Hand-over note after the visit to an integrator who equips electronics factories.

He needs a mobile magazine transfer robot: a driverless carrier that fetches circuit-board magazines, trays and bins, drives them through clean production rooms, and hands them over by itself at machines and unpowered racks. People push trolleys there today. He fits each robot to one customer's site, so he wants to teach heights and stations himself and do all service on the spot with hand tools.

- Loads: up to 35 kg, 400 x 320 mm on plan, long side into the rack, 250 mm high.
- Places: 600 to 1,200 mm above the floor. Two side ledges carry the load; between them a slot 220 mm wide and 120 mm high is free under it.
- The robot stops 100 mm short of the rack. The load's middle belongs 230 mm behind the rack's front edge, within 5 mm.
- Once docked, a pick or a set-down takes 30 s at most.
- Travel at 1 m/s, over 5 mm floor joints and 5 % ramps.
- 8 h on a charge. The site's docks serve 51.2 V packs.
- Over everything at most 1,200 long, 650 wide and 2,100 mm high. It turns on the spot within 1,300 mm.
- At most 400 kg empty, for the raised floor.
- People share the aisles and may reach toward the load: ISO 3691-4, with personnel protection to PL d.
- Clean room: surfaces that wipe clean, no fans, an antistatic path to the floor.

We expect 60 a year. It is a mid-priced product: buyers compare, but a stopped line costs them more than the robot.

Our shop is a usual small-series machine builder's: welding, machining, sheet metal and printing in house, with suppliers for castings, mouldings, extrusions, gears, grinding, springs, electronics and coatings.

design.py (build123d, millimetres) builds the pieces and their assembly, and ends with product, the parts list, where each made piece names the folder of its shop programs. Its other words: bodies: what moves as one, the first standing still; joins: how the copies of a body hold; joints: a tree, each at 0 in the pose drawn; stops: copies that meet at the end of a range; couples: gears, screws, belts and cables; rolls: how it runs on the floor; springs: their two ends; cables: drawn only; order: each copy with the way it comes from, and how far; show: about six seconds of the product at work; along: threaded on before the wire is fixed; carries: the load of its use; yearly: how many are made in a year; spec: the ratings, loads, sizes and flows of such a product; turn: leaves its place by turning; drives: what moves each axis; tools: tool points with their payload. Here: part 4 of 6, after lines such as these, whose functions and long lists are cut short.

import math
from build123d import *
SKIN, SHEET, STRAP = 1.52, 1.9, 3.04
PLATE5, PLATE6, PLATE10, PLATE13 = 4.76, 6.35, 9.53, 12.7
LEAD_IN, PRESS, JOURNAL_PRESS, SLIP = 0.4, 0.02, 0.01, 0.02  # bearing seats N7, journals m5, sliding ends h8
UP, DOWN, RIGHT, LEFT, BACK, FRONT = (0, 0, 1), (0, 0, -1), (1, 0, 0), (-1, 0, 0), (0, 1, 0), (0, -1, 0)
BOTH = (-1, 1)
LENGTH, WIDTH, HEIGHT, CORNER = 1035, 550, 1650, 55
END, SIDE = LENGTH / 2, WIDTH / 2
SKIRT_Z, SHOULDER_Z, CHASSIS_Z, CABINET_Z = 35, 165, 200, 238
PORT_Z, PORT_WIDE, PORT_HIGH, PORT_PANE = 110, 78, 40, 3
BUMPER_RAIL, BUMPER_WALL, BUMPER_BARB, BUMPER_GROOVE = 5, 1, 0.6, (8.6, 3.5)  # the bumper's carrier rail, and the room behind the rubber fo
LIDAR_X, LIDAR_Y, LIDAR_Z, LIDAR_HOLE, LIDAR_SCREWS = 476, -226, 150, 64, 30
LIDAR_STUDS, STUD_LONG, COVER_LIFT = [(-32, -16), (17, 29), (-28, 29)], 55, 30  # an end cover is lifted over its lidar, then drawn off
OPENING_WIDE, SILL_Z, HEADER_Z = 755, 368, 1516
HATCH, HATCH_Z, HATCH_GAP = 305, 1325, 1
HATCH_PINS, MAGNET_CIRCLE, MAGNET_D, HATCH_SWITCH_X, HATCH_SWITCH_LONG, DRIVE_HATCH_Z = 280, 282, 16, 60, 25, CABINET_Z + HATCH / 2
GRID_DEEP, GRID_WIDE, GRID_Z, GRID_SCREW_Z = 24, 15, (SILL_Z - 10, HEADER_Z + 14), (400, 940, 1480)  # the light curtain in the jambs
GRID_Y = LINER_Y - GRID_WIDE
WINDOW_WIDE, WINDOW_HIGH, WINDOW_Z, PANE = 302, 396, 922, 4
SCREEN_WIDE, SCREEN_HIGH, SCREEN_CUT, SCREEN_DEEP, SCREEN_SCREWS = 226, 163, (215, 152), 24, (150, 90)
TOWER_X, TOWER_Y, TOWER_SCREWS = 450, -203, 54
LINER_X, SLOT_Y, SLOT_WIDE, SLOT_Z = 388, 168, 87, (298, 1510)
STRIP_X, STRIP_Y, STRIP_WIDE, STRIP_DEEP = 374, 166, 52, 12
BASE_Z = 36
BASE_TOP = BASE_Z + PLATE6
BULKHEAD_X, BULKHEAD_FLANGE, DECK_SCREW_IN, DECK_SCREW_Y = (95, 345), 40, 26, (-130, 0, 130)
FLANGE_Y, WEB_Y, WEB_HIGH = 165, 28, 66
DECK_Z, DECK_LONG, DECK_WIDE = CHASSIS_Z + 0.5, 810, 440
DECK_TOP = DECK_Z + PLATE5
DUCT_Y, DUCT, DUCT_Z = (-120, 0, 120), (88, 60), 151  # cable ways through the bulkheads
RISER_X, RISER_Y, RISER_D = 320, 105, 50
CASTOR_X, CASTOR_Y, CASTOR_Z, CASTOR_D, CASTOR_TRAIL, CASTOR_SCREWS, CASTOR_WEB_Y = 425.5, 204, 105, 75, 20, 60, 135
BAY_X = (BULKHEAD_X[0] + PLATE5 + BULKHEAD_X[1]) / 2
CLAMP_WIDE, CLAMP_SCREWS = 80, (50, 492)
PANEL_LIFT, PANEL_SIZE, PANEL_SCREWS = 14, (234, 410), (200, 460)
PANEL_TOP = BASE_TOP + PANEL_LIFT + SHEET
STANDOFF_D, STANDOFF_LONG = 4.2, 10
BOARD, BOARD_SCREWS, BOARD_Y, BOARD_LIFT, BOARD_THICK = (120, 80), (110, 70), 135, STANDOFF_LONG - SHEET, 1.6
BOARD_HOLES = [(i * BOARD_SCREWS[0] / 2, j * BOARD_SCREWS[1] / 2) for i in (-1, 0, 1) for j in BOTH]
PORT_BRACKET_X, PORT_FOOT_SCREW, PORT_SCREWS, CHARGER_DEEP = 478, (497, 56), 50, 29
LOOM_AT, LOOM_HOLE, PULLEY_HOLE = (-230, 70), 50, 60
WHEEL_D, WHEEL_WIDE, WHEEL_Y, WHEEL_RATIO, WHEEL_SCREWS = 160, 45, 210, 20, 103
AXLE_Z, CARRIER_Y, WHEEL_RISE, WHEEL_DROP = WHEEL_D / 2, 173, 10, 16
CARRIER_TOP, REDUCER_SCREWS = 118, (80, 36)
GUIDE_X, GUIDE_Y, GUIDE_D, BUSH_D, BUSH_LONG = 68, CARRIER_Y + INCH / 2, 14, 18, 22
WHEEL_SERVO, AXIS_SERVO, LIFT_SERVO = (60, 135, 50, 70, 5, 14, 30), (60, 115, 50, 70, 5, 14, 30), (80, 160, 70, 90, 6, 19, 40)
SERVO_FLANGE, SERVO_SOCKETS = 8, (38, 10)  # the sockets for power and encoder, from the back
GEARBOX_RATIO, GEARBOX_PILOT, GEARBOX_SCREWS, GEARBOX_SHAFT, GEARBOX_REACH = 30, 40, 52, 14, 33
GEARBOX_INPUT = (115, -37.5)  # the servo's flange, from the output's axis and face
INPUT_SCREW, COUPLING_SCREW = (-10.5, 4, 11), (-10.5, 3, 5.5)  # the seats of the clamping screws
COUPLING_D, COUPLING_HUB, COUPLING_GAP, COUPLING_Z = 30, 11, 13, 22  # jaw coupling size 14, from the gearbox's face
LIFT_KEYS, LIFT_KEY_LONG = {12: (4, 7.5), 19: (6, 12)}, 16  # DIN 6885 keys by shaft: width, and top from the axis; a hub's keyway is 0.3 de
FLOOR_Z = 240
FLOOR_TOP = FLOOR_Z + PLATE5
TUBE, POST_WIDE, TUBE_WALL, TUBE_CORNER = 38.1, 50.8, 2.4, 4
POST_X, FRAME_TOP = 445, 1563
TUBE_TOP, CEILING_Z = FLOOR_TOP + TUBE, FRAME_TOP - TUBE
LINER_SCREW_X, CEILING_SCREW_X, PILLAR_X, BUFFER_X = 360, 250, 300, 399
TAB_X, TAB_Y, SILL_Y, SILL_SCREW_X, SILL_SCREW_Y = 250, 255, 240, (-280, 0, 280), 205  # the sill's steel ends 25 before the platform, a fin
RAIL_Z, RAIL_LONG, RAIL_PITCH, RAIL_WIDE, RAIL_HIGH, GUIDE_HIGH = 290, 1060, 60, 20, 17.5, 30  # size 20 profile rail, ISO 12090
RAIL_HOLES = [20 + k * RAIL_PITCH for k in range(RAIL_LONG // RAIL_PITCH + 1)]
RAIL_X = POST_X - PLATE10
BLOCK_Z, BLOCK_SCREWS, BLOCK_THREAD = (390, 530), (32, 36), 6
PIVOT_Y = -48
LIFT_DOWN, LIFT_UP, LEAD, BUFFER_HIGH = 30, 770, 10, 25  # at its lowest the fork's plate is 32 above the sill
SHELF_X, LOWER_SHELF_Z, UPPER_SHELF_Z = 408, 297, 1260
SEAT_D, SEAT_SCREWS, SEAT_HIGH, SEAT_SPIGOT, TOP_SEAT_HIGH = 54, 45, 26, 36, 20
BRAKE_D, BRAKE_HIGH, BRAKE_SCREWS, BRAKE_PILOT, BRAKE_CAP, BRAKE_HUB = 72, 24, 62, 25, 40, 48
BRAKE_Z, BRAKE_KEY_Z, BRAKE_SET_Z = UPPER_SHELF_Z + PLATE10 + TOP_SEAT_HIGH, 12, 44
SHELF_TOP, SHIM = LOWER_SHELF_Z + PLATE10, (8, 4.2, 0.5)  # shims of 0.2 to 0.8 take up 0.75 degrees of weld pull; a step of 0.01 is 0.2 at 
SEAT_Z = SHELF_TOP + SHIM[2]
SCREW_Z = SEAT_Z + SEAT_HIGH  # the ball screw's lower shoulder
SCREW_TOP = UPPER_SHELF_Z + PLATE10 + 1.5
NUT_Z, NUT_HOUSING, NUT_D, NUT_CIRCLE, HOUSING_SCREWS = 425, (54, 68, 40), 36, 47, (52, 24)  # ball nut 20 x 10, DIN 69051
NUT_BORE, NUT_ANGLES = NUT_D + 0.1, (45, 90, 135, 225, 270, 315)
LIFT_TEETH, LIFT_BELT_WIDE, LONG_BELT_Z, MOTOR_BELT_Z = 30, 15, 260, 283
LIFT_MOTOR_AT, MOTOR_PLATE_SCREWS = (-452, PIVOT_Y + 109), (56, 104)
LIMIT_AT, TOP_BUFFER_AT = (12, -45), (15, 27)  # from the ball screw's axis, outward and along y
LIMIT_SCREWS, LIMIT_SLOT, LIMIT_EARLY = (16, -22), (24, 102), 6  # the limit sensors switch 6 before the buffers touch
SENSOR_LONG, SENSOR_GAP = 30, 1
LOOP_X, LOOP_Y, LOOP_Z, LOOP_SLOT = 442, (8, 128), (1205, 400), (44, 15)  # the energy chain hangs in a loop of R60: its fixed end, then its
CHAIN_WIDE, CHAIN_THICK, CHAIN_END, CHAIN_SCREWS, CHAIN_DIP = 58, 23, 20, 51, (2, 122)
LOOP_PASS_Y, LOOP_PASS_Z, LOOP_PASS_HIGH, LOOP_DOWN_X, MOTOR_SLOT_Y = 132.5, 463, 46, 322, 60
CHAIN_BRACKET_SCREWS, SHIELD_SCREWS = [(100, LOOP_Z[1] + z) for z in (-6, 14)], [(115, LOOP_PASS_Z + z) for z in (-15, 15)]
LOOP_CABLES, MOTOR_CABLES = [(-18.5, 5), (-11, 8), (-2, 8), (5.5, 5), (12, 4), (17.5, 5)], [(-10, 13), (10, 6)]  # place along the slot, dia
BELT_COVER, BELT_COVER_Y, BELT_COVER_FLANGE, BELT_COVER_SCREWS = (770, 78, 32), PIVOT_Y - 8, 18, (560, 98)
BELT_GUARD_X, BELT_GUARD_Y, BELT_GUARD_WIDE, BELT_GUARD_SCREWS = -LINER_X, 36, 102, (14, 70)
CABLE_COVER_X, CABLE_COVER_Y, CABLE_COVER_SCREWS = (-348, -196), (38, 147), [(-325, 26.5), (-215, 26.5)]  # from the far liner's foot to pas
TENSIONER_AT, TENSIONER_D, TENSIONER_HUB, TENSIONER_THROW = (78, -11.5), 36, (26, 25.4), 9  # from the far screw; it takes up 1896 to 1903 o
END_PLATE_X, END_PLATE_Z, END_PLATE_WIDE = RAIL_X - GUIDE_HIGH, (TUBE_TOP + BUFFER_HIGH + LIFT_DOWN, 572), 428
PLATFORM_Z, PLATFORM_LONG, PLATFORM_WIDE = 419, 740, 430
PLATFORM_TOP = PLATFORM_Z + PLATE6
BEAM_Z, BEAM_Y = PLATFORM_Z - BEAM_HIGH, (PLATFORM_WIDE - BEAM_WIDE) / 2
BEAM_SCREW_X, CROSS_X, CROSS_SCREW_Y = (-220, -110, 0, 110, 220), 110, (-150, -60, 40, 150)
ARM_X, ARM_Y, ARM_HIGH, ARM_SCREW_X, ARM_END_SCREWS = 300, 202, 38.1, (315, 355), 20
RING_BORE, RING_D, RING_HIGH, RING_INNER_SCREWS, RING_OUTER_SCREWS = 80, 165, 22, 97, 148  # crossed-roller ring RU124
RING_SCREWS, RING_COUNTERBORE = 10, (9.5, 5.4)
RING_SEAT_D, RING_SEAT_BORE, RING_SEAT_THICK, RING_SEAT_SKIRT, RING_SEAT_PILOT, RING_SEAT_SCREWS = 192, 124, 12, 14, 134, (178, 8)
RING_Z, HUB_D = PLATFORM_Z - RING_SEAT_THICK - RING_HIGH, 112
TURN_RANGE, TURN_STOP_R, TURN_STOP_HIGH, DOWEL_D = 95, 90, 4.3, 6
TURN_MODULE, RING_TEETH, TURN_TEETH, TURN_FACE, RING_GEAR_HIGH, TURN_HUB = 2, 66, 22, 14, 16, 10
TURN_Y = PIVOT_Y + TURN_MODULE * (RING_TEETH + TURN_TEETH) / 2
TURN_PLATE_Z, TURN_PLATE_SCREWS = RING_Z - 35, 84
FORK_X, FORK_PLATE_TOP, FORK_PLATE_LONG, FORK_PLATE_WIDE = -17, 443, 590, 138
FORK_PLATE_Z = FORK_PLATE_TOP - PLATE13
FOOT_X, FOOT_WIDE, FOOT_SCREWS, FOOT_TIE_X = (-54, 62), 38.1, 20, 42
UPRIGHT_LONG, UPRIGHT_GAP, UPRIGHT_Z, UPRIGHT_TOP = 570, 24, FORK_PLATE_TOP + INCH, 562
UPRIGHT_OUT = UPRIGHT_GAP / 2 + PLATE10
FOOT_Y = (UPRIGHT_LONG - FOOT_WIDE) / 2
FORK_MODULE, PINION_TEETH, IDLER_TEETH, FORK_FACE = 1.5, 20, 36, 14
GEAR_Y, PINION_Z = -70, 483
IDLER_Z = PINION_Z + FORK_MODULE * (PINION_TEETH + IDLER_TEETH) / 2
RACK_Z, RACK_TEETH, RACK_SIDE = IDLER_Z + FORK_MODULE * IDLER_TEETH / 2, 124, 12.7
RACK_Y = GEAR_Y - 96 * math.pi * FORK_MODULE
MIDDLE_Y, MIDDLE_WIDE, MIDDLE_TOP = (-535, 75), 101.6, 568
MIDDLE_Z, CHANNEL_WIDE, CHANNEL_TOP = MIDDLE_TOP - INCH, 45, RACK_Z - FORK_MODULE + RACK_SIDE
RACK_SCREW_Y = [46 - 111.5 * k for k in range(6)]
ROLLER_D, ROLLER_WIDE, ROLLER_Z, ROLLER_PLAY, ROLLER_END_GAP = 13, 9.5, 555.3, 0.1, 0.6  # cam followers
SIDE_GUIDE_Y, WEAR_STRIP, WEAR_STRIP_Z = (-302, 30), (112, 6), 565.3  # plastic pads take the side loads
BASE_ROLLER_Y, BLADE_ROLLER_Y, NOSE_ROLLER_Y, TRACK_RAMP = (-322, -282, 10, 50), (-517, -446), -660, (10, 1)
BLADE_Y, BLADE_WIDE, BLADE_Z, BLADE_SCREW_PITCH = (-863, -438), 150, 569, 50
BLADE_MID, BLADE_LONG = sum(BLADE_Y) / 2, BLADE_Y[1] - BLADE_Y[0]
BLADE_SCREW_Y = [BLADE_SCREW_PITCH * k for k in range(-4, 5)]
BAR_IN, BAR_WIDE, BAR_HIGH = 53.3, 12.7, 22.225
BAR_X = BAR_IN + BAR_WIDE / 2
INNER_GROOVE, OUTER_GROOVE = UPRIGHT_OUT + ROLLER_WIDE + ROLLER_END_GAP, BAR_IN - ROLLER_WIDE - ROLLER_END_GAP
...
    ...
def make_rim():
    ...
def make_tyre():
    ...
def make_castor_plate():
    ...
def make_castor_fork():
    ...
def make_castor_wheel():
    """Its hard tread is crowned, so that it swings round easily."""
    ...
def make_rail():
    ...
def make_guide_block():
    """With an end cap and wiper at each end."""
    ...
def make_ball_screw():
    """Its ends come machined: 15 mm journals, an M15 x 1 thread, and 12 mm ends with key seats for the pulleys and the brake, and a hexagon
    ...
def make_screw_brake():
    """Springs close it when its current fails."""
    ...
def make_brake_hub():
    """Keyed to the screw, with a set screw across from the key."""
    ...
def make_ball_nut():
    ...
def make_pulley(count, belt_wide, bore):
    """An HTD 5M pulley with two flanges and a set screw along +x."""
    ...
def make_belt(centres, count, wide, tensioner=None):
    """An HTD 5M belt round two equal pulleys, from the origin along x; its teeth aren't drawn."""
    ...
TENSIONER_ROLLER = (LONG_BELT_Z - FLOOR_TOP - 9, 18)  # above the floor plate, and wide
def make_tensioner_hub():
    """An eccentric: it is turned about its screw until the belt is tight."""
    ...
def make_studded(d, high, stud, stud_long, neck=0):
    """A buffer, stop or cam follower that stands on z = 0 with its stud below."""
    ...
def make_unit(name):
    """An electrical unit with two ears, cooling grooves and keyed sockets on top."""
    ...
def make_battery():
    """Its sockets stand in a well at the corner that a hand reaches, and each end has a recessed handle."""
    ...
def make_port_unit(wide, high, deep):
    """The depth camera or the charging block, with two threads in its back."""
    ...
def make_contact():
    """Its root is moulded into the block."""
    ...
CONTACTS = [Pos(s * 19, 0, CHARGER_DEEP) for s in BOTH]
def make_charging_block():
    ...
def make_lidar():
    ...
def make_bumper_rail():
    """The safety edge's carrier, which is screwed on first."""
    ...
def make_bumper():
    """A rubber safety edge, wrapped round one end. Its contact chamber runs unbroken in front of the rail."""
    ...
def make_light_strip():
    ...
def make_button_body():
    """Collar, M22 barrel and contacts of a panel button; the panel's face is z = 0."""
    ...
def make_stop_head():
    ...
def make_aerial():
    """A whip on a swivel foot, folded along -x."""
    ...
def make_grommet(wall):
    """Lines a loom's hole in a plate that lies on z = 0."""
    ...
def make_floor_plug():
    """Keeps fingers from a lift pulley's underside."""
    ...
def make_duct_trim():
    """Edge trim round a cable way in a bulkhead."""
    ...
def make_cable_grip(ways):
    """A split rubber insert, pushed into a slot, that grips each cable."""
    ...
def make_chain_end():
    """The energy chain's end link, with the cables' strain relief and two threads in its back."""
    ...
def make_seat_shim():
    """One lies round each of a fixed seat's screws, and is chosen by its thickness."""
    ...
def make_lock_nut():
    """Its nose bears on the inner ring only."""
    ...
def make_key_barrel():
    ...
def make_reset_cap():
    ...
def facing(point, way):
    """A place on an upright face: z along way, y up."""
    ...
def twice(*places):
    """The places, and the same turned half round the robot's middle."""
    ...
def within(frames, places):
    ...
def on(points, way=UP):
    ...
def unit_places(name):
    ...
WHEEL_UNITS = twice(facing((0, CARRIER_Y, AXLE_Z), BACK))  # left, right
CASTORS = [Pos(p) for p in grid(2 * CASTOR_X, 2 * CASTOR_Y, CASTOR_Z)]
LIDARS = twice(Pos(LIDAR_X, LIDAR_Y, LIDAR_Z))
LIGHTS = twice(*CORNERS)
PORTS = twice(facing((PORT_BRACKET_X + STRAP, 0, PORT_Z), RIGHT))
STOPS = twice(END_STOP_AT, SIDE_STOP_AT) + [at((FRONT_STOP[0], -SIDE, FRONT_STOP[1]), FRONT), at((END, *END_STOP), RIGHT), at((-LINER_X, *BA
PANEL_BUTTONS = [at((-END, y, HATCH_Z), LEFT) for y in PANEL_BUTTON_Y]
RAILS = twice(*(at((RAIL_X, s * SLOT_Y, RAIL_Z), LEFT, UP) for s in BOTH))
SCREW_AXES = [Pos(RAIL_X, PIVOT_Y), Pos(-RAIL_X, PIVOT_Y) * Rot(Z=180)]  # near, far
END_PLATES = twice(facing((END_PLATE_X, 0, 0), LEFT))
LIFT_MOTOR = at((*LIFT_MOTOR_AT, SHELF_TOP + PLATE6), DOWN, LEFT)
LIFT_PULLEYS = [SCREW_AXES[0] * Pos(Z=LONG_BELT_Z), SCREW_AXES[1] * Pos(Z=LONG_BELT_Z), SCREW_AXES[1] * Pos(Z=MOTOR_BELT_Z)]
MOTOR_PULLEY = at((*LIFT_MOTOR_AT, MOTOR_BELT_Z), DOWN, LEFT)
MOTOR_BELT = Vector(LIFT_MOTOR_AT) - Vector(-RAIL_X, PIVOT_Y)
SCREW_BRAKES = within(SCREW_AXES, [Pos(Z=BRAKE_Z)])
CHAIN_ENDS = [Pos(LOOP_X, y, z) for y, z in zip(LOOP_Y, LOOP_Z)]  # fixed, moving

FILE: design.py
GEARBOXES = [at((0, TURN_Y, TURN_PLATE_Z), UP, FRONT), at((MOTOR_BRACKET_X - PLATE5, GEAR_Y, PINION_Z), RIGHT, DOWN)]  # turn, fork
AXIS_SERVOS = [box * at((0, *GEARBOX_INPUT), FRONT, x_way) for box, x_way in zip(GEARBOXES, (UP, RIGHT))]
TURN_PINION = at((0, TURN_Y, RING_Z - RING_GEAR_HIGH), UP, FRONT)
BLADE_GEAR_TURN = ((HANGER_Y[1] - BLADE_Y[0]) / (math.pi * TRANSFER_MODULE) % 1) * 360 / BLADE_GEAR_TEETH  # sets a tooth into the rack's gap
HANGERS = [(FORK_X - x, y, TRANSFER_Z) for x, y in zip(HANGER_X, HANGER_Y)]
TRANSFERS = [at(point, LEFT, DOWN) * Rot(Z=turn) for point, turn in zip(HANGERS, (0, -BLADE_GEAR_TURN))]
BLADE_PULLEYS = [place * Pos(Z=BELT_X - x) for place, x in zip(TRANSFERS, HANGER_X)]
COUPLING_HUBS = within(GEARBOXES[1:], [Pos(Z=COUPLING_Z), Pos(Z=COUPLING_Z + 2 * COUPLING_HUB + COUPLING_GAP) * Rot(Y=180)])
FORK_PINION = at((FORK_X, GEAR_Y, PINION_Z), RIGHT, UP)
CASES = [facing(point, LEFT) * Pos(Z=HANGER_THICK) for point in HANGERS]
DRIVE_FACE = FORK_X - UPRIGHT_OUT
HATCHES = twice(facing((END - SKIN, 0, HATCH_Z), RIGHT)) + [facing((SKIN - END, 0, DRIVE_HATCH_Z), LEFT)]
TOWERS = [Pos(s * TOWER_X, s * TOWER_Y, HEIGHT) for s in (1, -1)]
LIMIT_X, LIMIT_Y = RAIL_X + LIMIT_AT[0], PIVOT_Y + LIMIT_AT[1]
LIMIT_Z = (NUT_Z - LIFT_DOWN + LIMIT_EARLY, NUT_Z + NUT_HOUSING[2] + LIFT_UP - LIMIT_EARLY)
LIMIT_BRACKETS = [Pos(LIMIT_X, LIMIT_Y, SHELF_TOP), Pos(LIMIT_X, LIMIT_Y, UPPER_SHELF_Z) * Rot(Y=180)]
HOME_SENSOR = (FORK_X + HOME_AT[0], HOME_AT[1])
# each sensor's face looks against its z axis, at something that passes across it: lift low, lift high, turn stowed, fork in, blade in, turn stowed
STOWED = on([(x, y, RING_Z - RING_GEAR_HIGH - 5 - SENSOR_GAP) for x, y in STOW_SENSORS], DOWN)
SENSORS = [*(at((LIMIT_X, PIVOT_Y - NUT_HOUSING[1] / 2 - SENSOR_GAP, z), FRONT) for z in LIMIT_Z), STOWED[0], at((*HOME_SENSOR, MIDDLE_Z - SENSOR_GAP), DOWN),
           at((FORK_X + BAR_IN + BAR_WIDE + SENSOR_GAP, MAST_Y[1], BLADE_SENSOR_Z), RIGHT), STOWED[1]]
FIXED_BEARINGS = within(SCREW_AXES, [Pos(Z=SCREW_Z - k * BEARINGS["7202"][3]) for k in (1, 2)])
GEAR_BEARINGS = [at((FORK_X + s * UPRIGHT_GAP / 2, GEAR_Y, z), (s, 0, 0)) for z in (PINION_Z, IDLER_Z) for s in BOTH]
HANGER_BEARINGS = within(TRANSFERS, [Pos(Z=HANGER_LIP), Pos(Z=HANGER_THICK - BEARINGS["6000"][3])])
LIDAR_FEET = within(LIDARS, [Pos(x, y) for x, y in LIDAR_STUDS])
STUD_FOOT = CASTOR_Z + PLATE6 - LIDAR_Z

PLACES = {
    # chassis
    "Base plate": [Pos(Z=BASE_Z)],
    "Bulkhead": twice(Pos(BULKHEAD_X[0] + PLATE5, 0, BASE_TOP) * Rot(Z=180), Pos(BULKHEAD_X[1], 0, BASE_TOP)),
    "Web": twice(facing((0, WEB_Y, BASE_TOP + WEB_HIGH / 2), BACK)),
    "Duct trim": twice(*(facing((x, y, DUCT_Z), RIGHT) for x in BULKHEAD_X for y in DUCT_Y)),
    "Deck nut": on([(x, y, DECK_Z - PLATE5) for x, y, z in DECK_SCREWS], DOWN),
    "Castor bracket": twice(*(Pos(s * CASTOR_X, CASTOR_Y, BASE_TOP) for s in BOTH)),
    "Lug": twice(*(facing(Vector(point) - Vector(way) * SKIN, way) for point, way in BUMPER_SCREWS)),
    "Battery tray": [Pos(BAY_X, 0, BASE_TOP)],
    "Deck": [Pos(Z=DECK_Z)],
    "Riser": on(grid(2 * RISER_X, 2 * RISER_Y, DECK_TOP)),
    "Deck grommet": [Pos(*LOOM_AT, DECK_Z)],
    "Castor plate": CASTORS,
    "Castor fork": CASTORS,
    "Castor wheel": within(CASTORS, [at((-CASTOR_TRAIL, 0, CASTOR_D / 2 - CASTOR_Z), BACK)]),
    "Wheel carrier": WHEEL_UNITS,
    "Bush": twice(*(Pos(s * GUIDE_X, GUIDE_Y, z) for s in BOTH for z in (BASE_TOP + WHEEL_DROP, CARRIER_TOP - BUSH_LONG))),
    "Guide post": twice(*(Pos(s * GUIDE_X, GUIDE_Y, BASE_TOP) for s in BOTH)),
    "Post bolt": on(grid(2 * GUIDE_X, 2 * GUIDE_Y, BASE_Z), DOWN) + on(grid(2 * GUIDE_X, 2 * GUIDE_Y, DECK_TOP)),
    "Wheel spring": twice(*(Pos(s * GUIDE_X, GUIDE_Y, CARRIER_TOP) for s in BOTH)),
    "Wheel servo": WHEEL_UNITS,
    "Wheel rotor": WHEEL_UNITS,
    "Hub reducer": WHEEL_UNITS,
    "Hub input": WHEEL_UNITS,
    "Hub output": WHEEL_UNITS,
    "Rim": within(WHEEL_UNITS, [Pos(Z=HUB_OUT)]),
    "Tyre": within(WHEEL_UNITS, [Pos(Z=HUB_OUT)]),
    "Battery": [Pos(BAY_X, 0, BASE_TOP + SHEET)],
    "Battery clamp": [Pos(BAY_X, 0, BASE_TOP) * Rot(Z=turn) for turn in (0, 180)],
    "Electrical plate": [Pos(-BAY_X, 0, BASE_TOP)],
    "Panel nut": on(ears(PANEL_UNITS, PANEL_TOP - SHEET), DOWN),
    "Board standoff": on([(x - BAY_X, y + BOARD_Y, PANEL_TOP - SHEET) for x, y in BOARD_HOLES]),
    "Interface board": [Pos(-BAY_X, BOARD_Y, PANEL_TOP + BOARD_LIFT)],
    **{name: unit_places(name) for name in UNITS if name not in MAST_UNITS},
    "Port bracket": twice(Pos(PORT_BRACKET_X, 0, BASE_TOP)),
    "Depth camera": PORTS[:1],
    "Charging block": PORTS[1:],
    **{name: [PORTS[1] * place] for name, place in zip(("Plus contact", "Minus contact"), CONTACTS)},
    "Lidar stud": within(LIDAR_FEET, [Pos(Z=STUD_FOOT - PLATE6 + 0.5 + STUD_LONG)]),
    "Stud nut": within(LIDAR_FEET, [Pos(Z=STUD_FOOT)]),
    "Levelling nut": within(LIDAR_FEET, [at((0, 0, -STRAP), DOWN)]),
    "Lidar nut": LIDAR_FEET,
    "Lidar bracket": LIDARS,
    "Lidar": LIDARS,
    "Side cover": twice(Location()),
    "End wall": twice(Location()),
    "End cap": twice(Location()),
    "Corner lens": LIGHTS,
    "Light strip": LIGHTS,
    "Port window": [facing((END - SKIN - PORT_PANE, 0, PORT_Z), RIGHT)],
    "Bumper rail": twice(Location()),
    "Bumper": twice(Location()),
    "Aerial": twice(AERIAL_AT),
    "Aerial nut": twice(AERIAL_AT * Pos(Z=-SKIN) * Rot(X=180)),
    "Stop body": STOPS,
    "Key switch": PANEL_BUTTONS[:1],
    "Reset button": PANEL_BUTTONS[1:2],
    "Release button": PANEL_BUTTONS[2:],
    "Button nut": [place * Pos(Z=-SKIN) * Rot(X=180) for place in STOPS + PANEL_BUTTONS],
    "Stop head": STOPS,
    "Key barrel": PANEL_BUTTONS[:1],
    "Reset cap": PANEL_BUTTONS[1:2],
    "Release cap": PANEL_BUTTONS[2:],
    # upper frame and lift
    "Floor plate": [Pos(Z=FLOOR_Z)],
    "Floor grommet": [Pos(*LOOM_AT, FLOOR_Z)],
    "Floor plug": [Pos(s * RAIL_X, PIVOT_Y, FLOOR_Z) for s in BOTH],
    "Post": twice(*(Pos(POST_X + TUBE / 2, s * SLOT_Y, FLOOR_TOP) for s in BOTH)),
    "Long tube": [Pos(0, s * SLOT_Y, z) * Rot(X=turn) for z, turn in ((TUBE_TOP - TUBE / 2, 0), (CEILING_Z + TUBE / 2, 180)) for s in BOTH],
    "Cross tube": twice(Pos(POST_X + TUBE / 2, 0, CEILING_Z + TUBE / 2) * Rot(Z=90)),
    "Rivet nut": on([p for x in (LINER_SCREW_X, BUFFER_X) for p in grid(2 * x, 2 * SLOT_Y, TUBE_TOP)])
    + on([p for x in (LINER_SCREW_X, CEILING_SCREW_X) for p in grid(2 * x, 2 * SLOT_Y, CEILING_Z)], DOWN),
    "Rail pad": RAILS,
    "Roof pillar": on(grid(2 * PILLAR_X, 2 * SLOT_Y, FRAME_TOP)),
    "Lower shelf": [Pos(RAIL_X, PIVOT_Y, LOWER_SHELF_Z)],
    "Motor shelf": [Pos(-RAIL_X, PIVOT_Y, SHELF_TOP) * Rot(Y=180)],
    "Upper shelf": [Pos(RAIL_X, PIVOT_Y, UPPER_SHELF_Z), Pos(-RAIL_X, PIVOT_Y, UPPER_SHELF_Z + PLATE10) * Rot(Y=180)],
    "Chain trough": [Pos(X=LOOP_X)],
    "Chain end": CHAIN_ENDS,
    "Cable bracket": [Location()],
    "Cable shield": [Location()],
    "Loop grip": [Pos(LOOP_X, LOOP_Y[0], UPPER_SHELF_Z + PLATE10), at((LOOP_DOWN_X, LOOP_PASS_Y, PLATFORM_Z), DOWN, LEFT)],
    "Motor grip": [Pos(-LOOP_X, MOTOR_SLOT_Y, UPPER_SHELF_Z + PLATE10)],
    "Rail": RAILS,
    "Guide block": within(RAILS, [Pos(X=z - RAIL_Z) for z in BLOCK_Z]),
    "Buffer": twice(*(Pos(BUFFER_X, s * SLOT_Y, TUBE_TOP) for s in BOTH)) + on([(s * (RAIL_X + TOP_BUFFER_AT[0]), PIVOT_Y + TOP_BUFFER_AT[1], UPPER_SHELF_Z) for s in (1, -1)], DOWN),
    "Ball screw": within(SCREW_AXES, [Pos(Z=SCREW_Z)]),
    "Ball nut": within(SCREW_AXES, [Pos(Z=NUT_Z)]),
    "Nut housing": within(SCREW_AXES, [Pos(Z=NUT_Z)]),
    "Seat shim": within(SCREW_AXES, on(circle(SEAT_SCREWS, z=SHELF_TOP))),
    "Fixed seat": within(SCREW_AXES, [Pos(Z=SEAT_Z)]),
    "Bearing cap": within(SCREW_AXES, [Pos(Z=SCREW_Z)]),
    "Thrust inner ring": FIXED_BEARINGS,
    "Thrust outer ring": FIXED_BEARINGS,
    "Lock nut": within(SCREW_AXES, [at((0, 0, SCREW_Z - 2 * BEARINGS["7202"][3]), DOWN)]),
    "Top inner ring": within(SCREW_AXES, [Pos(Z=SCREW_TOP)]),
    "Top outer ring": within(SCREW_AXES, [Pos(Z=SCREW_TOP)]),
    "Floating seat": within(SCREW_AXES, [Pos(Z=UPPER_SHELF_Z + PLATE10)]),
    "Screw brake": SCREW_BRAKES,
    "Brake hub": SCREW_BRAKES,
    "Screw key": LIFT_PULLEYS + within(SCREW_BRAKES, [Pos(Z=BRAKE_KEY_Z)]),
    "Screw pulley": LIFT_PULLEYS,
    "Motor pulley": [MOTOR_PULLEY],
    "Motor plate": [Pos(*LIFT_MOTOR_AT, SHELF_TOP)],
    "Lift servo": [LIFT_MOTOR],
    "Lift rotor": [LIFT_MOTOR],
    "Motor belt": [at((-RAIL_X, PIVOT_Y, MOTOR_BELT_Z), UP, MOTOR_BELT)],
    "Long belt": [Pos(-RAIL_X, PIVOT_Y, LONG_BELT_Z)],
    "Tensioner hub": [Pos(*TENSIONER, FLOOR_TOP)],
    "Tensioner roller": [Pos(*TENSIONER, FLOOR_TOP + TENSIONER_ROLLER[0])],
    "Belt cover": [Pos(0, BELT_COVER_Y, FLOOR_TOP)],
    "Belt guard": [Pos(BELT_GUARD_X, BELT_GUARD_Y, FLOOR_TOP)],
    "Cable cover": [Pos(Z=FLOOR_TOP)],
    "Limit bracket": LIMIT_BRACKETS,
    "Sensor": SENSORS,
    "Sensor nut": [*(at((LIMIT_X, y, z), way) for z in LIMIT_Z for y, way in ((LIMIT_Y, BACK), (LIMIT_Y - STRAP, FRONT))), at((*STOW_SENSORS[0], TURN_PLATE_Z), DOWN), Pos(*HOME_SENSOR, HOME_Z),
                   *(at((x, MAST_Y[1], BLADE_SENSOR_Z), way) for x, way in ((MAST_X[1], LEFT), (MAST_X[1] + STRAP, RIGHT))), at((*STOW_SENSORS[1], TURN_PLATE_Z), DOWN)],
    "Light grid": [Pos(s * LINER_X, -GRID_Y - GRID_WIDE / 2) * Rot(Z=90 - 90 * s) for s in (1, -1)],
    # carriage and turntable
    "End plate": END_PLATES,
    "Arm": twice(*(Pos(ARM_X, s * ARM_Y, ARM_Z) for s in BOTH)),
    "Beam": twice(Pos(0, BEAM_Y, BEAM_Z)),
    "Cross beam": [Pos(s * CROSS_X, 0, BEAM_Z) for s in BOTH],
    "Platform": [Pos(Z=PLATFORM_Z)],

    "Turn stop": on([(x, y, PLATFORM_TOP + TURN_STOP_HIGH) for x, y in TURN_STOPS], DOWN),
    "Ring seat": [Pos(0, PIVOT_Y, PLATFORM_Z)],
    "Slewing outer ring": [Pos(0, PIVOT_Y, RING_Z)],
    "Slewing inner ring": [Pos(0, PIVOT_Y, RING_Z)],
    "Hub": [Pos(0, PIVOT_Y, RING_Z + RING_HIGH)],
    "Ring gear": [Pos(0, PIVOT_Y, RING_Z - RING_GEAR_HIGH)],
    "Turn pinion": [TURN_PINION],
    "Turn plate": [Pos(0, TURN_Y, TURN_PLATE_Z)],
    "Gear guard": [Pos(Z=GUARD_Z)],
    "Turn spacer": on(grid(2 * CROSS_X, TURN_PLATE_SCREWS, GUARD_Z + SKIN, y=TURN_Y)),
    "Gearbox": GEARBOXES,
    "Gearbox output": GEARBOXES,
    "Gearbox input": AXIS_SERVOS,
    "Axis servo": AXIS_SERVOS,
    "Axis rotor": AXIS_SERVOS,
    # fork
    "Fork plate": [Pos(0, PIVOT_Y, FORK_PLATE_Z)],
    "Turn pin": [Pos(-TURN_STOP_R, PIVOT_Y, FORK_PLATE_Z - TURN_STOP_HIGH)],
    "Foot": [Pos(0, PIVOT_Y + s * FOOT_Y, FORK_PLATE_TOP) for s in BOTH],
    "Foot pin": on([(FORK_X + t * UPRIGHT_X, PIVOT_Y + s * FOOT_Y, UPRIGHT_Z + FOOT_DOWEL_OUT) for s in BOTH for t in BOTH], DOWN),
    "Drive upright": [facing((DRIVE_FACE, 0, 0), RIGHT)],
    "Plain upright": [facing((FORK_X + UPRIGHT_OUT, 0, 0), LEFT)],
    "Fork pinion": [FORK_PINION],
    "Pinion key": [FORK_PINION * Pos(Z=PINION_KEY_Z)],
    "Fork idler": [at((FORK_X, GEAR_Y, IDLER_Z), RIGHT, DOWN) * Rot(Z=180 / IDLER_TEETH)],
    "Gear inner ring": GEAR_BEARINGS,
    "Gear outer ring": GEAR_BEARINGS,
    "Coupling": COUPLING_HUBS[:1],
    "Coupling spider": [COUPLING_HUBS[0] * Pos(Z=COUPLING_HUB)],
    "Coupling hub": COUPLING_HUBS[1:],
    "Motor bracket": [Pos(MOTOR_BRACKET_X - PLATE5, GEAR_Y, FORK_PLATE_TOP)],
    "Base roller": [at((FORK_X + s * UPRIGHT_OUT, y, ROLLER_Z), (s, 0, 0)) for s in BOTH for y in BASE_ROLLER_Y],
    "Side guide": [at((FORK_X + s * UPRIGHT_OUT, y, ROLLER_Z), (s, 0, 0)) for s in BOTH for y in SIDE_GUIDE_Y],
    "Side rack": [at((DRIVE_FACE - SIDE_RACK_THICK / 2, SIDE_RACK_Y, SIDE_RACK_Z), UP, BACK)],
    "Stop pin": on([(DRIVE_FACE, y, STOP_PIN_Z) for y in STOP_PIN_Y], LEFT),
    "Sensor bracket": [Pos(DRIVE_FACE, HOME_AT[1], HOME_Z)],
    "Front mast": [Pos(Y=MAST_Y[0])],
    "Rear mast": [Pos(Y=MAST_Y[1])],
    **{name: [at((MAST_X[0] - STRAP, MAST_Y[0], z), LEFT, BACK)] for name, z in MAST_UNITS.items()},
    "Fork rack": [at((FORK_X, RACK_Y, RACK_Z), DOWN, BACK)],
    "Middle stage": [Pos(FORK_X, MIDDLE_MID, ROLLER_Z)],
    "Nose plate": [facing((FORK_X, MIDDLE_Y[0], ROLLER_Z), FRONT)],
    "Hanger": [facing(HANGERS[0], LEFT)],
    "Front hanger": [facing(HANGERS[1], LEFT)],
    "Jack block": [Pos(FORK_X, JACK_Y, MIDDLE_Z)],
    "Hanger inner ring": HANGER_BEARINGS,
    "Hanger outer ring": HANGER_BEARINGS,
    "Bearing spacer": within(TRANSFERS, [Pos(Z=HANGER_LIP + BEARINGS["6000"][3])]),
    "Transfer shaft": TRANSFERS[:1],
    "Blade gear": TRANSFERS[1:],
    "Pulley spacer": [TRANSFERS[0] * Pos(Z=HANGER_THICK)],
    "Gear washer": [TRANSFERS[1] * at((0, 0, HANGER_LIP), DOWN)],
    "Blade pulley": BLADE_PULLEYS,
    "Blade belt": [at((FORK_X - BELT_X, HANGER_Y[1], TRANSFER_Z), LEFT, BACK)],
    "Pulley cover": CASES[:1],
    "Gear cover": CASES[1:],
    "Fork shield": [Pos(FORK_X - CASE_X, 0, TRANSFER_Z)],
    "Blade": [Pos(FORK_X, BLADE_MID, BLADE_Z)],
    "Rack bar": [at((FORK_X - BAR_X, BLADE_Y[0], BAR_PITCH_Z), DOWN, BACK)],
    "Plain bar": [Pos(FORK_X + BAR_X, BLADE_MID, BLADE_Z)],
    "Blade roller": [at((FORK_X + s * BAR_IN, y, ROLLER_Z), (-s, 0, 0)) for s in BOTH for y in BLADE_ROLLER_Y] + [at((FORK_X - BAR_IN, NOSE_ROLLER_Y, ROLLER_Z), RIGHT)],
    "Wear strip": [at((FORK_X + s * BAR_IN, BLADE_Y[1] - WEAR_STRIP[0] / 2, WEAR_STRIP_Z), (-s, 0, 0), BACK) for s in BOTH],
    # cabinet
    "Near liner": [Pos(X=LINER_X)],
    "Far liner": [Rot(Z=180) * Pos(X=LINER_X)],
    "Slot strip": twice(*(Pos(STRIP_X, s * STRIP_Y, (TUBE_TOP + CEILING_Z) / 2) * Rot(X=90 - 90 * s) for s in BOTH)),
    "Ceiling": [Pos(Z=CEILING_Z - SHEET)],
    "Ceiling nut": on(ears(ATTIC_UNITS, CEILING_Z - SHEET), DOWN) + on([(s * LAMP_SCREWS / 2, 0, CEILING_Z) for s in BOTH]),
    "Bay lamp": [Pos(Z=CEILING_Z - SHEET)],
    "Shell": [Location()],
    "Rear wall": [facing((0, SIDE - SKIN, (CABINET_Z + HEIGHT - SKIN) / 2), BACK)],
    "Roof": [Pos(Z=HEIGHT - SKIN)],
    "Lid frame": [Pos(Z=HEIGHT - 2 * SKIN)],
    "Lid nut": on([(x, y, HEIGHT - 2 * SKIN) for x, y in LID_HOLES], DOWN),
    "Roof lid": [Pos(Z=HEIGHT - SKIN)],
    "Roof rib": [Pos(0, s * SLOT_Y, HEIGHT - SKIN) for s in BOTH],
    "Hood tab": twice(*(Pos(s * TAB_X, TAB_Y, FLOOR_TOP) for s in BOTH)),
    "Sill": [Location()],
    "Sill lip": [Pos(0, -SILL_Y, SILL_Z)],
    "Hatch frame": within(HATCHES[:2], [Pos(Z=-SKIN)]),
    "Drive frame": within(HATCHES[2:], [Pos(Z=-SKIN)]),
    "Hatch nut": within(HATCHES[1:], on(grid(HATCH_PINS, HATCH_PINS, -SKIN), DOWN)),
    "Screen hatch": HATCHES[:1],
    "Service hatch": HATCHES[1:2],
    "Drive hatch": HATCHES[2:],
    "Hatch pin": within(HATCHES[:1], on([(s * HATCH_PINS / 2, HATCH_PINS / 2, 0) for s in BOTH], DOWN)),
    "Hatch magnet": within(HATCHES[:1], on(circle(MAGNET_CIRCLE, angles=SIDES_OF_A_SQUARE), DOWN)),
    "Hatch switch": within(HATCHES[:1], on([(*HATCH_SWITCH, 0)], DOWN)),
    "Window": twice(facing((END - SKIN - PANE, 0, WINDOW_Z), RIGHT)),
    "Screen": [HATCHES[0] * Pos(Z=SKIN)],
    "Display": [HATCHES[0] * Pos(Z=SKIN)],
    "Screen strap": [HATCHES[0] * Pos(X=s * SCREEN_SCREWS[0] / 2) for s in BOTH],
    **{name: TOWERS for name in ("Tower foot", "Tower base", "Green tier", "Yellow tier", "Red tier", "Tower cap")},
}

# each set of screws: its standard name, and the places of its heads
SCREWS = {
    "Castor screw": ("ISO4762 M6x10", within(CASTORS, on(grid(CASTOR_SCREWS, CASTOR_SCREWS, -4), DOWN))),
    "Reducer screw": ("ISO4762 M6x35", within(WHEEL_UNITS, on(grid(*REDUCER_SCREWS), DOWN))),
    "Wheel servo screw": ("ISO4762 M5x20", within(WHEEL_UNITS, on(circle(WHEEL_SERVO[3], z=-SERVO_FLANGE), DOWN))),
    "Wheel screw": ("ISO4762 M6x20", within(WHEEL_UNITS, on(circle(WHEEL_SCREWS, 6, HUB_OUT + 20)))),
    "Battery clamp screw": ("ISO4762 M5x8", on(grid(*CLAMP_SCREWS, BASE_TOP + STRAP, BAY_X))),
    "Base unit screw": ("ISO4762 M4x8", on(ears(BASE_UNITS, BASE_TOP + EAR_THICK))),
    "Panel unit screw": ("ISO4762 M4x8", on(ears(PANEL_UNITS, PANEL_TOP + EAR_THICK))),
    "Plate screw": ("ISO4762 M5x8", on(grid(*PANEL_SCREWS, BASE_TOP + SHEET, -BAY_X))),
    "Board screw": ("ISO4762 M3x8", on([(x - BAY_X, y + BOARD_Y, PANEL_TOP + BOARD_LIFT + BOARD_THICK) for x, y in BOARD_HOLES])),
    "Port unit screw": ("ISO4762 M4x10", within(PORTS, on([(s * PORT_SCREWS / 2, 0, -STRAP) for s in BOTH], DOWN))),
    "Port bracket screw": ("ISO4762 M5x8", twice(*on([(PORT_FOOT_SCREW[0], s * PORT_FOOT_SCREW[1], BASE_TOP + STRAP) for s in BOTH]))),
    "Lidar screw": ("ISO4762 M3x8", within(LIDARS, on([(0, s * LIDAR_SCREWS / 2, -STRAP) for s in BOTH], DOWN))),
    "Side cover screw": ("ISO7380 M4x8", on([(x, y, BASE_Z - SKIN) for x, y in SIDE_SCREWS], DOWN)),
    "Bumper screw": ("ISO7380 M4x8", twice(*(at(Vector(point) + Vector(way) * BUMPER_WALL, way) for point, way in BUMPER_SCREWS))),
    "Deck screw": ("ISO10642 M6x16", on(DECK_SCREWS)),
    "Riser screw": ("ISO4762 M10x25", on(grid(2 * RISER_X, 2 * RISER_Y, FLOOR_TOP))),
    "Rail screw": ("ISO4762 M5x16", within(RAILS, on([(x, 0, RAIL_HIGH - 8.5) for x in RAIL_HOLES]))),
    "Nut screw": ("ISO4762 M6x20", within(SCREW_AXES, on(circle(NUT_CIRCLE, z=NUT_Z - 10, angles=NUT_ANGLES), DOWN))),
    "Seat screw": ("ISO4762 M4x35", within(SCREW_AXES, on(circle(SEAT_SCREWS, z=SCREW_Z + STRAP)))),
    "Top seat screw": ("ISO4762 M4x20", within(SCREW_AXES, on(circle(SEAT_SCREWS, z=UPPER_SHELF_Z), DOWN))),
    "Brake screw": ("ISO4762 M4x35", within(SCREW_BRAKES, on(circle(BRAKE_SCREWS, z=BRAKE_HIGH)))),
    "Brake hub screw": ("ISO4026 M4x5", within(SCREW_BRAKES, [at((SLIP / 2 - 11, 0, BRAKE_SET_Z), LEFT)])),
    "Lift pulley screw": ("ISO4026 M5x10", within(LIFT_PULLEYS, [at((LIFT_KEYS[12][1] + 10, 0, 0), RIGHT)])),
    "Motor pulley screw": ("ISO4026 M5x8", [MOTOR_PULLEY * at((LIFT_KEYS[LIFT_SERVO[5]][1] + 8, 0, 0), RIGHT)]),  # seated on the key, it lies below the pulley's grooves
    "Lift servo screw": ("ISO4762 M6x14", within([LIFT_MOTOR], on(circle(LIFT_SERVO[3], z=-SERVO_FLANGE), DOWN))),
    "Motor plate screw": ("ISO4762 M6x16", on(grid(*MOTOR_PLATE_SCREWS, SHELF_TOP + PLATE6, *LIFT_MOTOR_AT))),
    "Tensioner screw": ("ISO7380 M4x30", [Pos(*TENSIONER_SCREW, FLOOR_TOP + TENSIONER_HUB[1])]),
    "Belt cover screw": ("ISO7380 M4x6", on(grid(*BELT_COVER_SCREWS, FLOOR_TOP + SKIN, y=BELT_COVER_Y) + [(x, y, FLOOR_TOP + SKIN) for x, y in GUARD_SCREWS])),
    "Cable cover screw": ("ISO7380 M4x6", on([(x, y, FLOOR_TOP + SKIN) for x, y in CABLE_COVER_SCREWS])),
    "Limit bracket screw": ("ISO4762 M4x10", within(LIMIT_BRACKETS, on([(s * LIMIT_SCREWS[0] / 2, LIMIT_SCREWS[1], STRAP) for s in BOTH]))),
    "Arm screw": ("ISO4762 M6x25", within(END_PLATES, on([(y, z, 0) for y, z in ARM_HOLES], DOWN))),
    "Cable bracket screw": ("ISO4762 M5x12", on([(END_PLATE_X + STRAP, y, z) for y, z in CHAIN_BRACKET_SCREWS], RIGHT)),
    "Shield screw": ("ISO7380 M4x10", on([(END_PLATE_X + SHEET, y, z) for y, z in SHIELD_SCREWS], RIGHT)),
    "Chain screw": ("ISO7380 M4x10", [end * at((s * CHAIN_SCREWS / 2, -CHAIN_THICK / 2 - wall, CHAIN_END / 2), FRONT) for end, wall in zip(CHAIN_ENDS, (SKIN, STRAP)) for s in BOTH]),
    "Trough screw": ("ISO7380 M4x8", on([(RAIL_X + x, PIVOT_Y + y, SHELF_TOP + SKIN) for x, y, z in TROUGH_HOLES])
                     + on([(RAIL_X + x, PIVOT_Y + y, UPPER_SHELF_Z - SKIN) for x, y, z in TROUGH_HOLES[1:]], DOWN)),
    "Grid screw": ("ISO7380 M4x8", on([(s * (LINER_X + GRID_DEEP / 2), SKIN - GRID_Y, z) for s in (1, -1) for z in GRID_SCREW_Z], BACK)),
    "Block screw": ("ISO10642 M5x18", within(END_PLATES, on([(y, z, PLATE13) for y, z in BLOCK_HOLES]))),
    "Housing screw": ("ISO10642 M6x25", [at((s * (END_PLATE_X - PLATE13), y, z), (-s, 0, 0)) for s in (1, -1) for y, z in HOUSING_HOLES]),
    "Platform screw": ("ISO10642 M6x20", on([(x, y, PLATFORM_TOP) for x, y in PLATFORM_SCREWS])),
    "Corner screw": ("ISO7380 M6x50", on([(x, y, PLATFORM_TOP) for x, y in PLATFORM_ARM_SCREWS])),
    "Ring seat screw": ("ISO10642 M6x16", on(circle(*RING_SEAT_SCREWS, PLATFORM_TOP, y=PIVOT_Y))),
    "Outer ring screw": ("ISO4762 M5x25", on(circle(RING_OUTER_SCREWS, RING_SCREWS, RING_Z + RING_COUNTERBORE[1], y=PIVOT_Y), DOWN)),
    "Home mark screw": ("ISO4762 M5x8", within(PLACES["Ring gear"], on(STOW_MARKS, DOWN))),
    "Inner ring screw": ("ISO4762 M5x70", on(circle(RING_INNER_SCREWS, RING_SCREWS, RING_Z - RING_GEAR_HIGH, y=PIVOT_Y), DOWN)),
    "Gearbox screw": ("ISO7380 M5x12", within(GEARBOXES, on(circle(GEARBOX_SCREWS, z=PLATE5)))),
    "Axis servo screw": ("ISO4762 M5x16", within(AXIS_SERVOS, on(circle(AXIS_SERVO[3], z=-SERVO_FLANGE), DOWN))),
    "Input screw": ("ISO4762 M4x12", within(WHEEL_UNITS + AXIS_SERVOS, on([INPUT_SCREW], BACK))),
    "Coupling screw": ("ISO4762 M3x8", within(COUPLING_HUBS, on([COUPLING_SCREW], BACK))),
    "Turn pinion screw": ("ISO4026 M5x8", [TURN_PINION * at((-15, 0, -TURN_HUB / 2), LEFT)]),
    "Turn plate screw": ("ISO4762 M6x50", on(grid(2 * CROSS_X, TURN_PLATE_SCREWS, TURN_PLATE_Z, y=TURN_Y), DOWN)),
    "Upright screw": ("ISO10642 M5x50", on([(x, y + PIVOT_Y, FORK_PLATE_Z) for x, y in UPRIGHT_SCREWS], DOWN)),
    "Foot screw": ("ISO10642 M5x25", on([(FOOT_TIE_X, PIVOT_Y + s * FOOT_Y, FORK_PLATE_Z) for s in BOTH], DOWN)),
    "Motor bracket screw": ("ISO4762 M5x12", on([(x, y + PIVOT_Y, FORK_PLATE_TOP + PLATE5) for x, y in BRACKET_SCREWS])),
    "Side rack screw": ("ISO7380 M4x16", on([(DRIVE_FACE - SIDE_RACK_THICK, SIDE_RACK_Y + y, SIDE_RACK_SCREW_Z) for y in SIDE_RACK_SCREWS], LEFT)),
    "Sensor bracket screw": ("ISO7380 M4x10", on([(DRIVE_FACE - STRAP, HOME_SCREW_Y, z) for z in HOME_SCREW_Z], LEFT)),
    "Mast screw": ("ISO4762 M4x12", on([(x, y, FORK_PLATE_TOP + STRAP) for x, y in MAST_HOLES])),
    "Mast unit screw": ("ISO7380 M4x6", on([(x - EAR_THICK, y + MAST_Y[0], z) for x, y, z in MAST_EARS], LEFT)),
    "Rack screw": ("ISO10642 M4x10", on([(FORK_X, y, MIDDLE_TOP) for y in RACK_SCREW_Y])),
    "Hanger screw": ("ISO4762 M4x16", on([(FORK_X - HANGER_SCREW_X, y, MIDDLE_Z - HANGER_FLANGE) for y in HANGER_SCREW_Y[:4]], DOWN)),
    "Jack block screw": ("ISO4762 M4x16", on([(FORK_X - HANGER_SCREW_X, y, MIDDLE_Z - JACK_BLOCK[2]) for y in HANGER_SCREW_Y[4:]], DOWN)),
    "Jack screw": ("ISO4026 M4x30", [at((FORK_X - JACK_X, HANGER_Y[1] + HANGER_LONG[1] / 2 + 30, MIDDLE_Z - JACK_BLOCK[2] / 2), BACK)]),
    "Blade pulley screw": ("ISO4026 M5x8", within(BLADE_PULLEYS, [at((FLAT_AT + 8, 0, 0), RIGHT)])),
    "Gear screw": ("ISO7380 M6x10", [TRANSFERS[1] * at((0, 0, HANGER_LIP - WASHER[2]), DOWN)]),
    "Cover screw": ("ISO7380 M4x35", [case * Pos(p) for k, case in enumerate(CASES) for p in case_screws(k, CASE_DEEP[k] + SKIN)]),
    "Nose screw": ("ISO7380 M4x10", on([(FORK_X + s * NOSE_SCREW_X, MIDDLE_Y[0] - STRAP, ROLLER_Z) for s in BOTH], FRONT)),
    "Track stop screw": ("ISO4762 M4x6", [at((FORK_X - OUTER_GROOVE, GROOVE_STOP_Y, ROLLER_Z), LEFT)]),
    "Blade screw": ("ISO10642 M4x12", on([(FORK_X + s * BAR_X, BLADE_MID + y, BLADE_Z + PLATE6) for s in BOTH for y in BLADE_SCREW_Y])),
    "Liner screw": ("ISO7380 M5x16", on(grid(2 * LINER_SCREW_X, 2 * SLOT_Y, TUBE_TOP + SKIN + SHEET)) + on(grid(2 * LINER_SCREW_X, 2 * SLOT_Y, CEILING_Z - SKIN - SHEET), DOWN)),
    "Ceiling screw": ("ISO7380 M5x16", on(grid(2 * CEILING_SCREW_X, 2 * SLOT_Y, CEILING_Z - SHEET), DOWN)),
    "Attic unit screw": ("ISO4762 M4x8", on(ears(ATTIC_UNITS, CEILING_Z + EAR_THICK))),
    "Lamp screw": ("ISO4762 M4x8", on([(s * LAMP_SCREWS / 2, 0, CEILING_Z - SHEET - EAR_THICK) for s in BOTH], DOWN)),
    "Screen screw": ("ISO7380 M4x8", within(HATCHES[:1], on(grid(*SCREEN_SCREWS, -SCREEN_DEEP), DOWN))),
    "Tower screw": ("ISO7380 M4x6", within(TOWERS, on(grid(TOWER_SCREWS, TOWER_SCREWS, -SKIN), DOWN))),

    "Tab screw": ("ISO7380 M4x8", on(grid(2 * TAB_X, 2 * TAB_Y, FLOOR_TOP + STRAP))),
    "Sill screw": ("ISO7380 M4x6", on([(x, -SILL_SCREW_Y, FLOOR_TOP + SKIN) for x in SILL_SCREW_X])),
    "Hatch screw": ("ISO7380 M4x6", within(HATCHES[1:], on(grid(HATCH_PINS, HATCH_PINS, SKIN)))),
    "Lid screw": ("ISO7380 M4x6", on([(x, y, HEIGHT) for x, y in LID_HOLES])),
}
PLACES |= {name: places for name, (size, places) in SCREWS.items()}


def copies(name, piece):
    return [place * piece for place in PLACES[name]]


def screws(name):
    return copies(name, make_screw(SCREWS[name][0]))


if __name__ == "__main__":
    assembly = Compound(children=[
        *copies("Base plate", make_base_plate()),  # Base plate
        *copies("Bulkhead", make_bulkhead()),  # Bulkhead
        *copies("Web", make_web()),  # Web
        *copies("Duct trim", make_duct_trim()),  # Duct trim
        *copies("Deck nut", make_clinch_nut(6)),  # Deck nut
        *copies("Castor bracket", make_castor_bracket()),  # Castor bracket
        *copies("Lug", make_lug()),  # Lug
        *copies("Battery tray", make_battery_tray()),  # Battery tray
        *copies("Deck", make_deck()),  # Deck
        *copies("Riser", make_riser()),  # Riser
        *copies("Deck grommet", make_grommet(PLATE5)),  # Deck grommet
        *copies("Castor plate", make_castor_plate()),  # Castor plate
        *copies("Castor fork", make_castor_fork()),  # Castor fork
        *copies("Castor wheel", make_castor_wheel()),  # Castor wheel
        *copies("Wheel carrier", make_wheel_carrier()),  # Wheel carrier
        *copies("Bush", ring(BUSH_D + 2 * PRESS, GUIDE_D, BUSH_LONG)),  # Bush
        *copies("Guide post", make_guide_post()),  # Guide post
        *copies("Post bolt", make_bolt(8, 20, 13, 5.3)),  # Post bolt
        *copies("Wheel spring", make_wheel_spring()),  # Wheel spring
        *copies("Wheel servo", make_servo(WHEEL_SERVO)),  # Wheel servo
        *copies("Wheel rotor", make_rotor(WHEEL_SERVO)),  # Wheel rotor
        *copies("Hub reducer", make_hub_reducer()),  # Hub reducer
        *copies("Hub input", make_reducer_input(HUB_OUT + 29)),  # Hub input
        *copies("Hub output", make_hub_output()),  # Hub output
        *copies("Rim", make_rim()),  # Rim
        *copies("Tyre", make_tyre()),  # Tyre
        *copies("Battery", make_battery()),  # Battery
        *copies("Battery clamp", make_battery_clamp()),  # Battery clamp
        *copies("Electrical plate", make_electrical_plate()),  # Electrical plate
        *copies("Panel nut", make_clinch_nut(4)),  # Panel nut
        *copies("Board standoff", ring(STANDOFF_D, 3, STANDOFF_LONG)),  # Board standoff
        *copies("Interface board", make_interface_board()),  # Interface board
        *copies("Navigation computer", make_unit("Navigation computer")),  # Navigation computer
        *copies("Servo drive", make_unit("Servo drive")),  # Servo drive
        *copies("Safety controller", make_unit("Safety controller")),  # Safety controller
        *copies("Safety module", make_unit("Safety module")),  # Safety module
        *copies("Release unit", make_unit("Release unit")),  # Release unit
        *copies("Converter", make_unit("Converter")),  # Converter
        *copies("Radio switch", make_unit("Radio switch")),  # Radio switch
        *copies("Contactor", make_unit("Contactor")),  # Contactor
        *copies("Main fuse", make_unit("Main fuse")),  # Main fuse
        *copies("Inertial unit", make_unit("Inertial unit")),  # Inertial unit
        *copies("Speaker", make_unit("Speaker")),  # Speaker
        *copies("Floor camera", make_unit("Floor camera")),  # Floor camera
        *copies("Module controller", make_unit("Module controller")),  # Module controller
        *copies("Port bracket", make_port_bracket()),  # Port bracket
        *copies("Depth camera", make_port_unit(90, 25, 25)),  # Depth camera
        *copies("Charging block", make_charging_block()),  # Charging block
        *copies("Plus contact", make_contact()),  # Plus contact
        *copies("Minus contact", make_contact()),  # Minus contact
        *copies("Lidar stud", make_stud(5, STUD_LONG)),  # Lidar stud
        *copies("Stud nut", make_nut(5, 8, 4.7)),  # Stud nut
        *copies("Levelling nut", make_nut(5, 8, 4.7)),  # Levelling nut
        *copies("Lidar nut", make_nut(5, 8, 4.7)),  # Lidar nut
        *copies("Lidar bracket", make_lidar_bracket()),  # Lidar bracket
        *copies("Lidar", make_lidar()),  # Lidar
        *copies("Side cover", make_side_cover()),  # Side cover
        *copies("End wall", make_end_wall()),  # End wall
        *copies("End cap", make_end_cap()),  # End cap
        *copies("Corner lens", make_corner_lens()),  # Corner lens
        *copies("Light strip", make_light_strip()),  # Light strip
        *copies("Port window", make_port_window()),  # Port window
        *copies("Bumper rail", make_bumper_rail()),  # Bumper rail
        *copies("Bumper", make_bumper()),  # Bumper
        *copies("Aerial", make_aerial()),  # Aerial
        *copies("Aerial nut", make_nut(6, 10, 3.2)),  # Aerial nut
        *copies("Stop body", make_button_body()),  # Stop body
        *copies("Key switch", make_button_body()),  # Key switch
        *copies("Reset button", make_button_body()),  # Reset button
        *copies("Release button", make_button_body()),  # Release button
        *copies("Button nut", make_nut(22, 27, 6)),  # Button nut
        *copies("Stop head", make_stop_head()),  # Stop head
        *copies("Key barrel", make_key_barrel()),  # Key barrel
        *copies("Reset cap", make_reset_cap()),  # Reset cap
        *copies("Release cap", make_reset_cap()),  # Release cap
        *copies("Floor plate", make_floor_plate()),  # Floor plate
        *copies("Floor grommet", make_grommet(PLATE5)),  # Floor grommet
        *copies("Floor plug", make_floor_plug()),  # Floor plug
        *copies("Post", make_post()),  # Post
        *copies("Long tube", make_long_tube()),  # Long tube
        *copies("Cross tube", make_cross_tube()),  # Cross tube
        *copies("Rivet nut", make_rivet_nut()),  # Rivet nut
        *copies("Rail pad", make_rail_pad()),  # Rail pad
        *copies("Roof pillar", make_roof_pillar()),  # Roof pillar
        *copies("Lower shelf", make_lower_shelf()),  # Lower shelf
        *copies("Motor shelf", make_motor_shelf()),  # Motor shelf
        *copies("Upper shelf", make_upper_shelf()),  # Upper shelf
        *copies("Chain trough", make_chain_trough()),  # Chain trough
        *copies("Chain end", make_chain_end()),  # Chain end
        *copies("Cable bracket", make_cable_bracket()),  # Cable bracket
        *copies("Cable shield", make_cable_shield()),  # Cable shield
        *copies("Loop grip", make_cable_grip(LOOP_CABLES)),  # Loop grip
        *copies("Motor grip", make_cable_grip(MOTOR_CABLES)),  # Motor grip
        *copies("Rail", make_rail()),  # Rail
        *copies("Guide block", make_guide_block()),  # Guide block
        *copies("Buffer", make_studded(15, BUFFER_HIGH, 5, 12)),  # Buffer
        *copies("Ball screw", make_ball_screw()),  # Ball screw
        *copies("Ball nut", make_ball_nut()),  # Ball nut
        *copies("Nut housing", make_nut_housing()),  # Nut housing
        *copies("Seat shim", make_seat_shim()),  # Seat shim
        *copies("Fixed seat", make_fixed_seat()),  # Fixed seat
        *copies("Bearing cap", make_bearing_cap()),  # Bearing cap
        *copies("Thrust inner ring", make_inner_ring("7202")),  # Thrust inner ring
        *copies("Thrust outer ring", make_outer_ring("7202")),  # Thrust outer ring
        *copies("Lock nut", make_lock_nut()),  # Lock nut
        *copies("Top inner ring", make_inner_ring("6002")),  # Top inner ring
        *copies("Top outer ring", make_outer_ring("6002")),  # Top outer ring
        *copies("Floating seat", make_floating_seat()),  # Floating seat
        *copies("Screw brake", make_screw_brake()),  # Screw brake
        *copies("Brake hub", make_brake_hub()),  # Brake hub
        *copies("Screw key", make_key()),  # Screw key
        *copies("Screw pulley", make_pulley(LIFT_TEETH, LIFT_BELT_WIDE, 12)),  # Screw pulley
        *copies("Motor pulley", make_pulley(LIFT_TEETH, LIFT_BELT_WIDE, LIFT_SERVO[5])),  # Motor pulley
        *copies("Motor plate", make_motor_plate()),  # Motor plate
        *copies("Lift servo", make_servo(LIFT_SERVO)),  # Lift servo
        *copies("Lift rotor", make_rotor(LIFT_SERVO)),  # Lift rotor
        *copies("Motor belt", make_belt(MOTOR_BELT.length, LIFT_TEETH, LIFT_BELT_WIDE)),  # Motor belt
        *copies("Long belt", make_belt(2 * RAIL_X, LIFT_TEETH, LIFT_BELT_WIDE, TENSIONER_AT)),  # Long belt
        *copies("Tensioner hub", make_tensioner_hub()),  # Tensioner hub
        *copies("Tensioner roller", ring(TENSIONER_D, TENSIONER_HUB[0] + 0.1, TENSIONER_ROLLER[1])),  # Tensioner roller
        *copies("Belt cover", make_belt_cover()),  # Belt cover
        *copies("Belt guard", make_belt_guard()),  # Belt guard
        *copies("Cable cover", make_cable_cover()),  # Cable cover
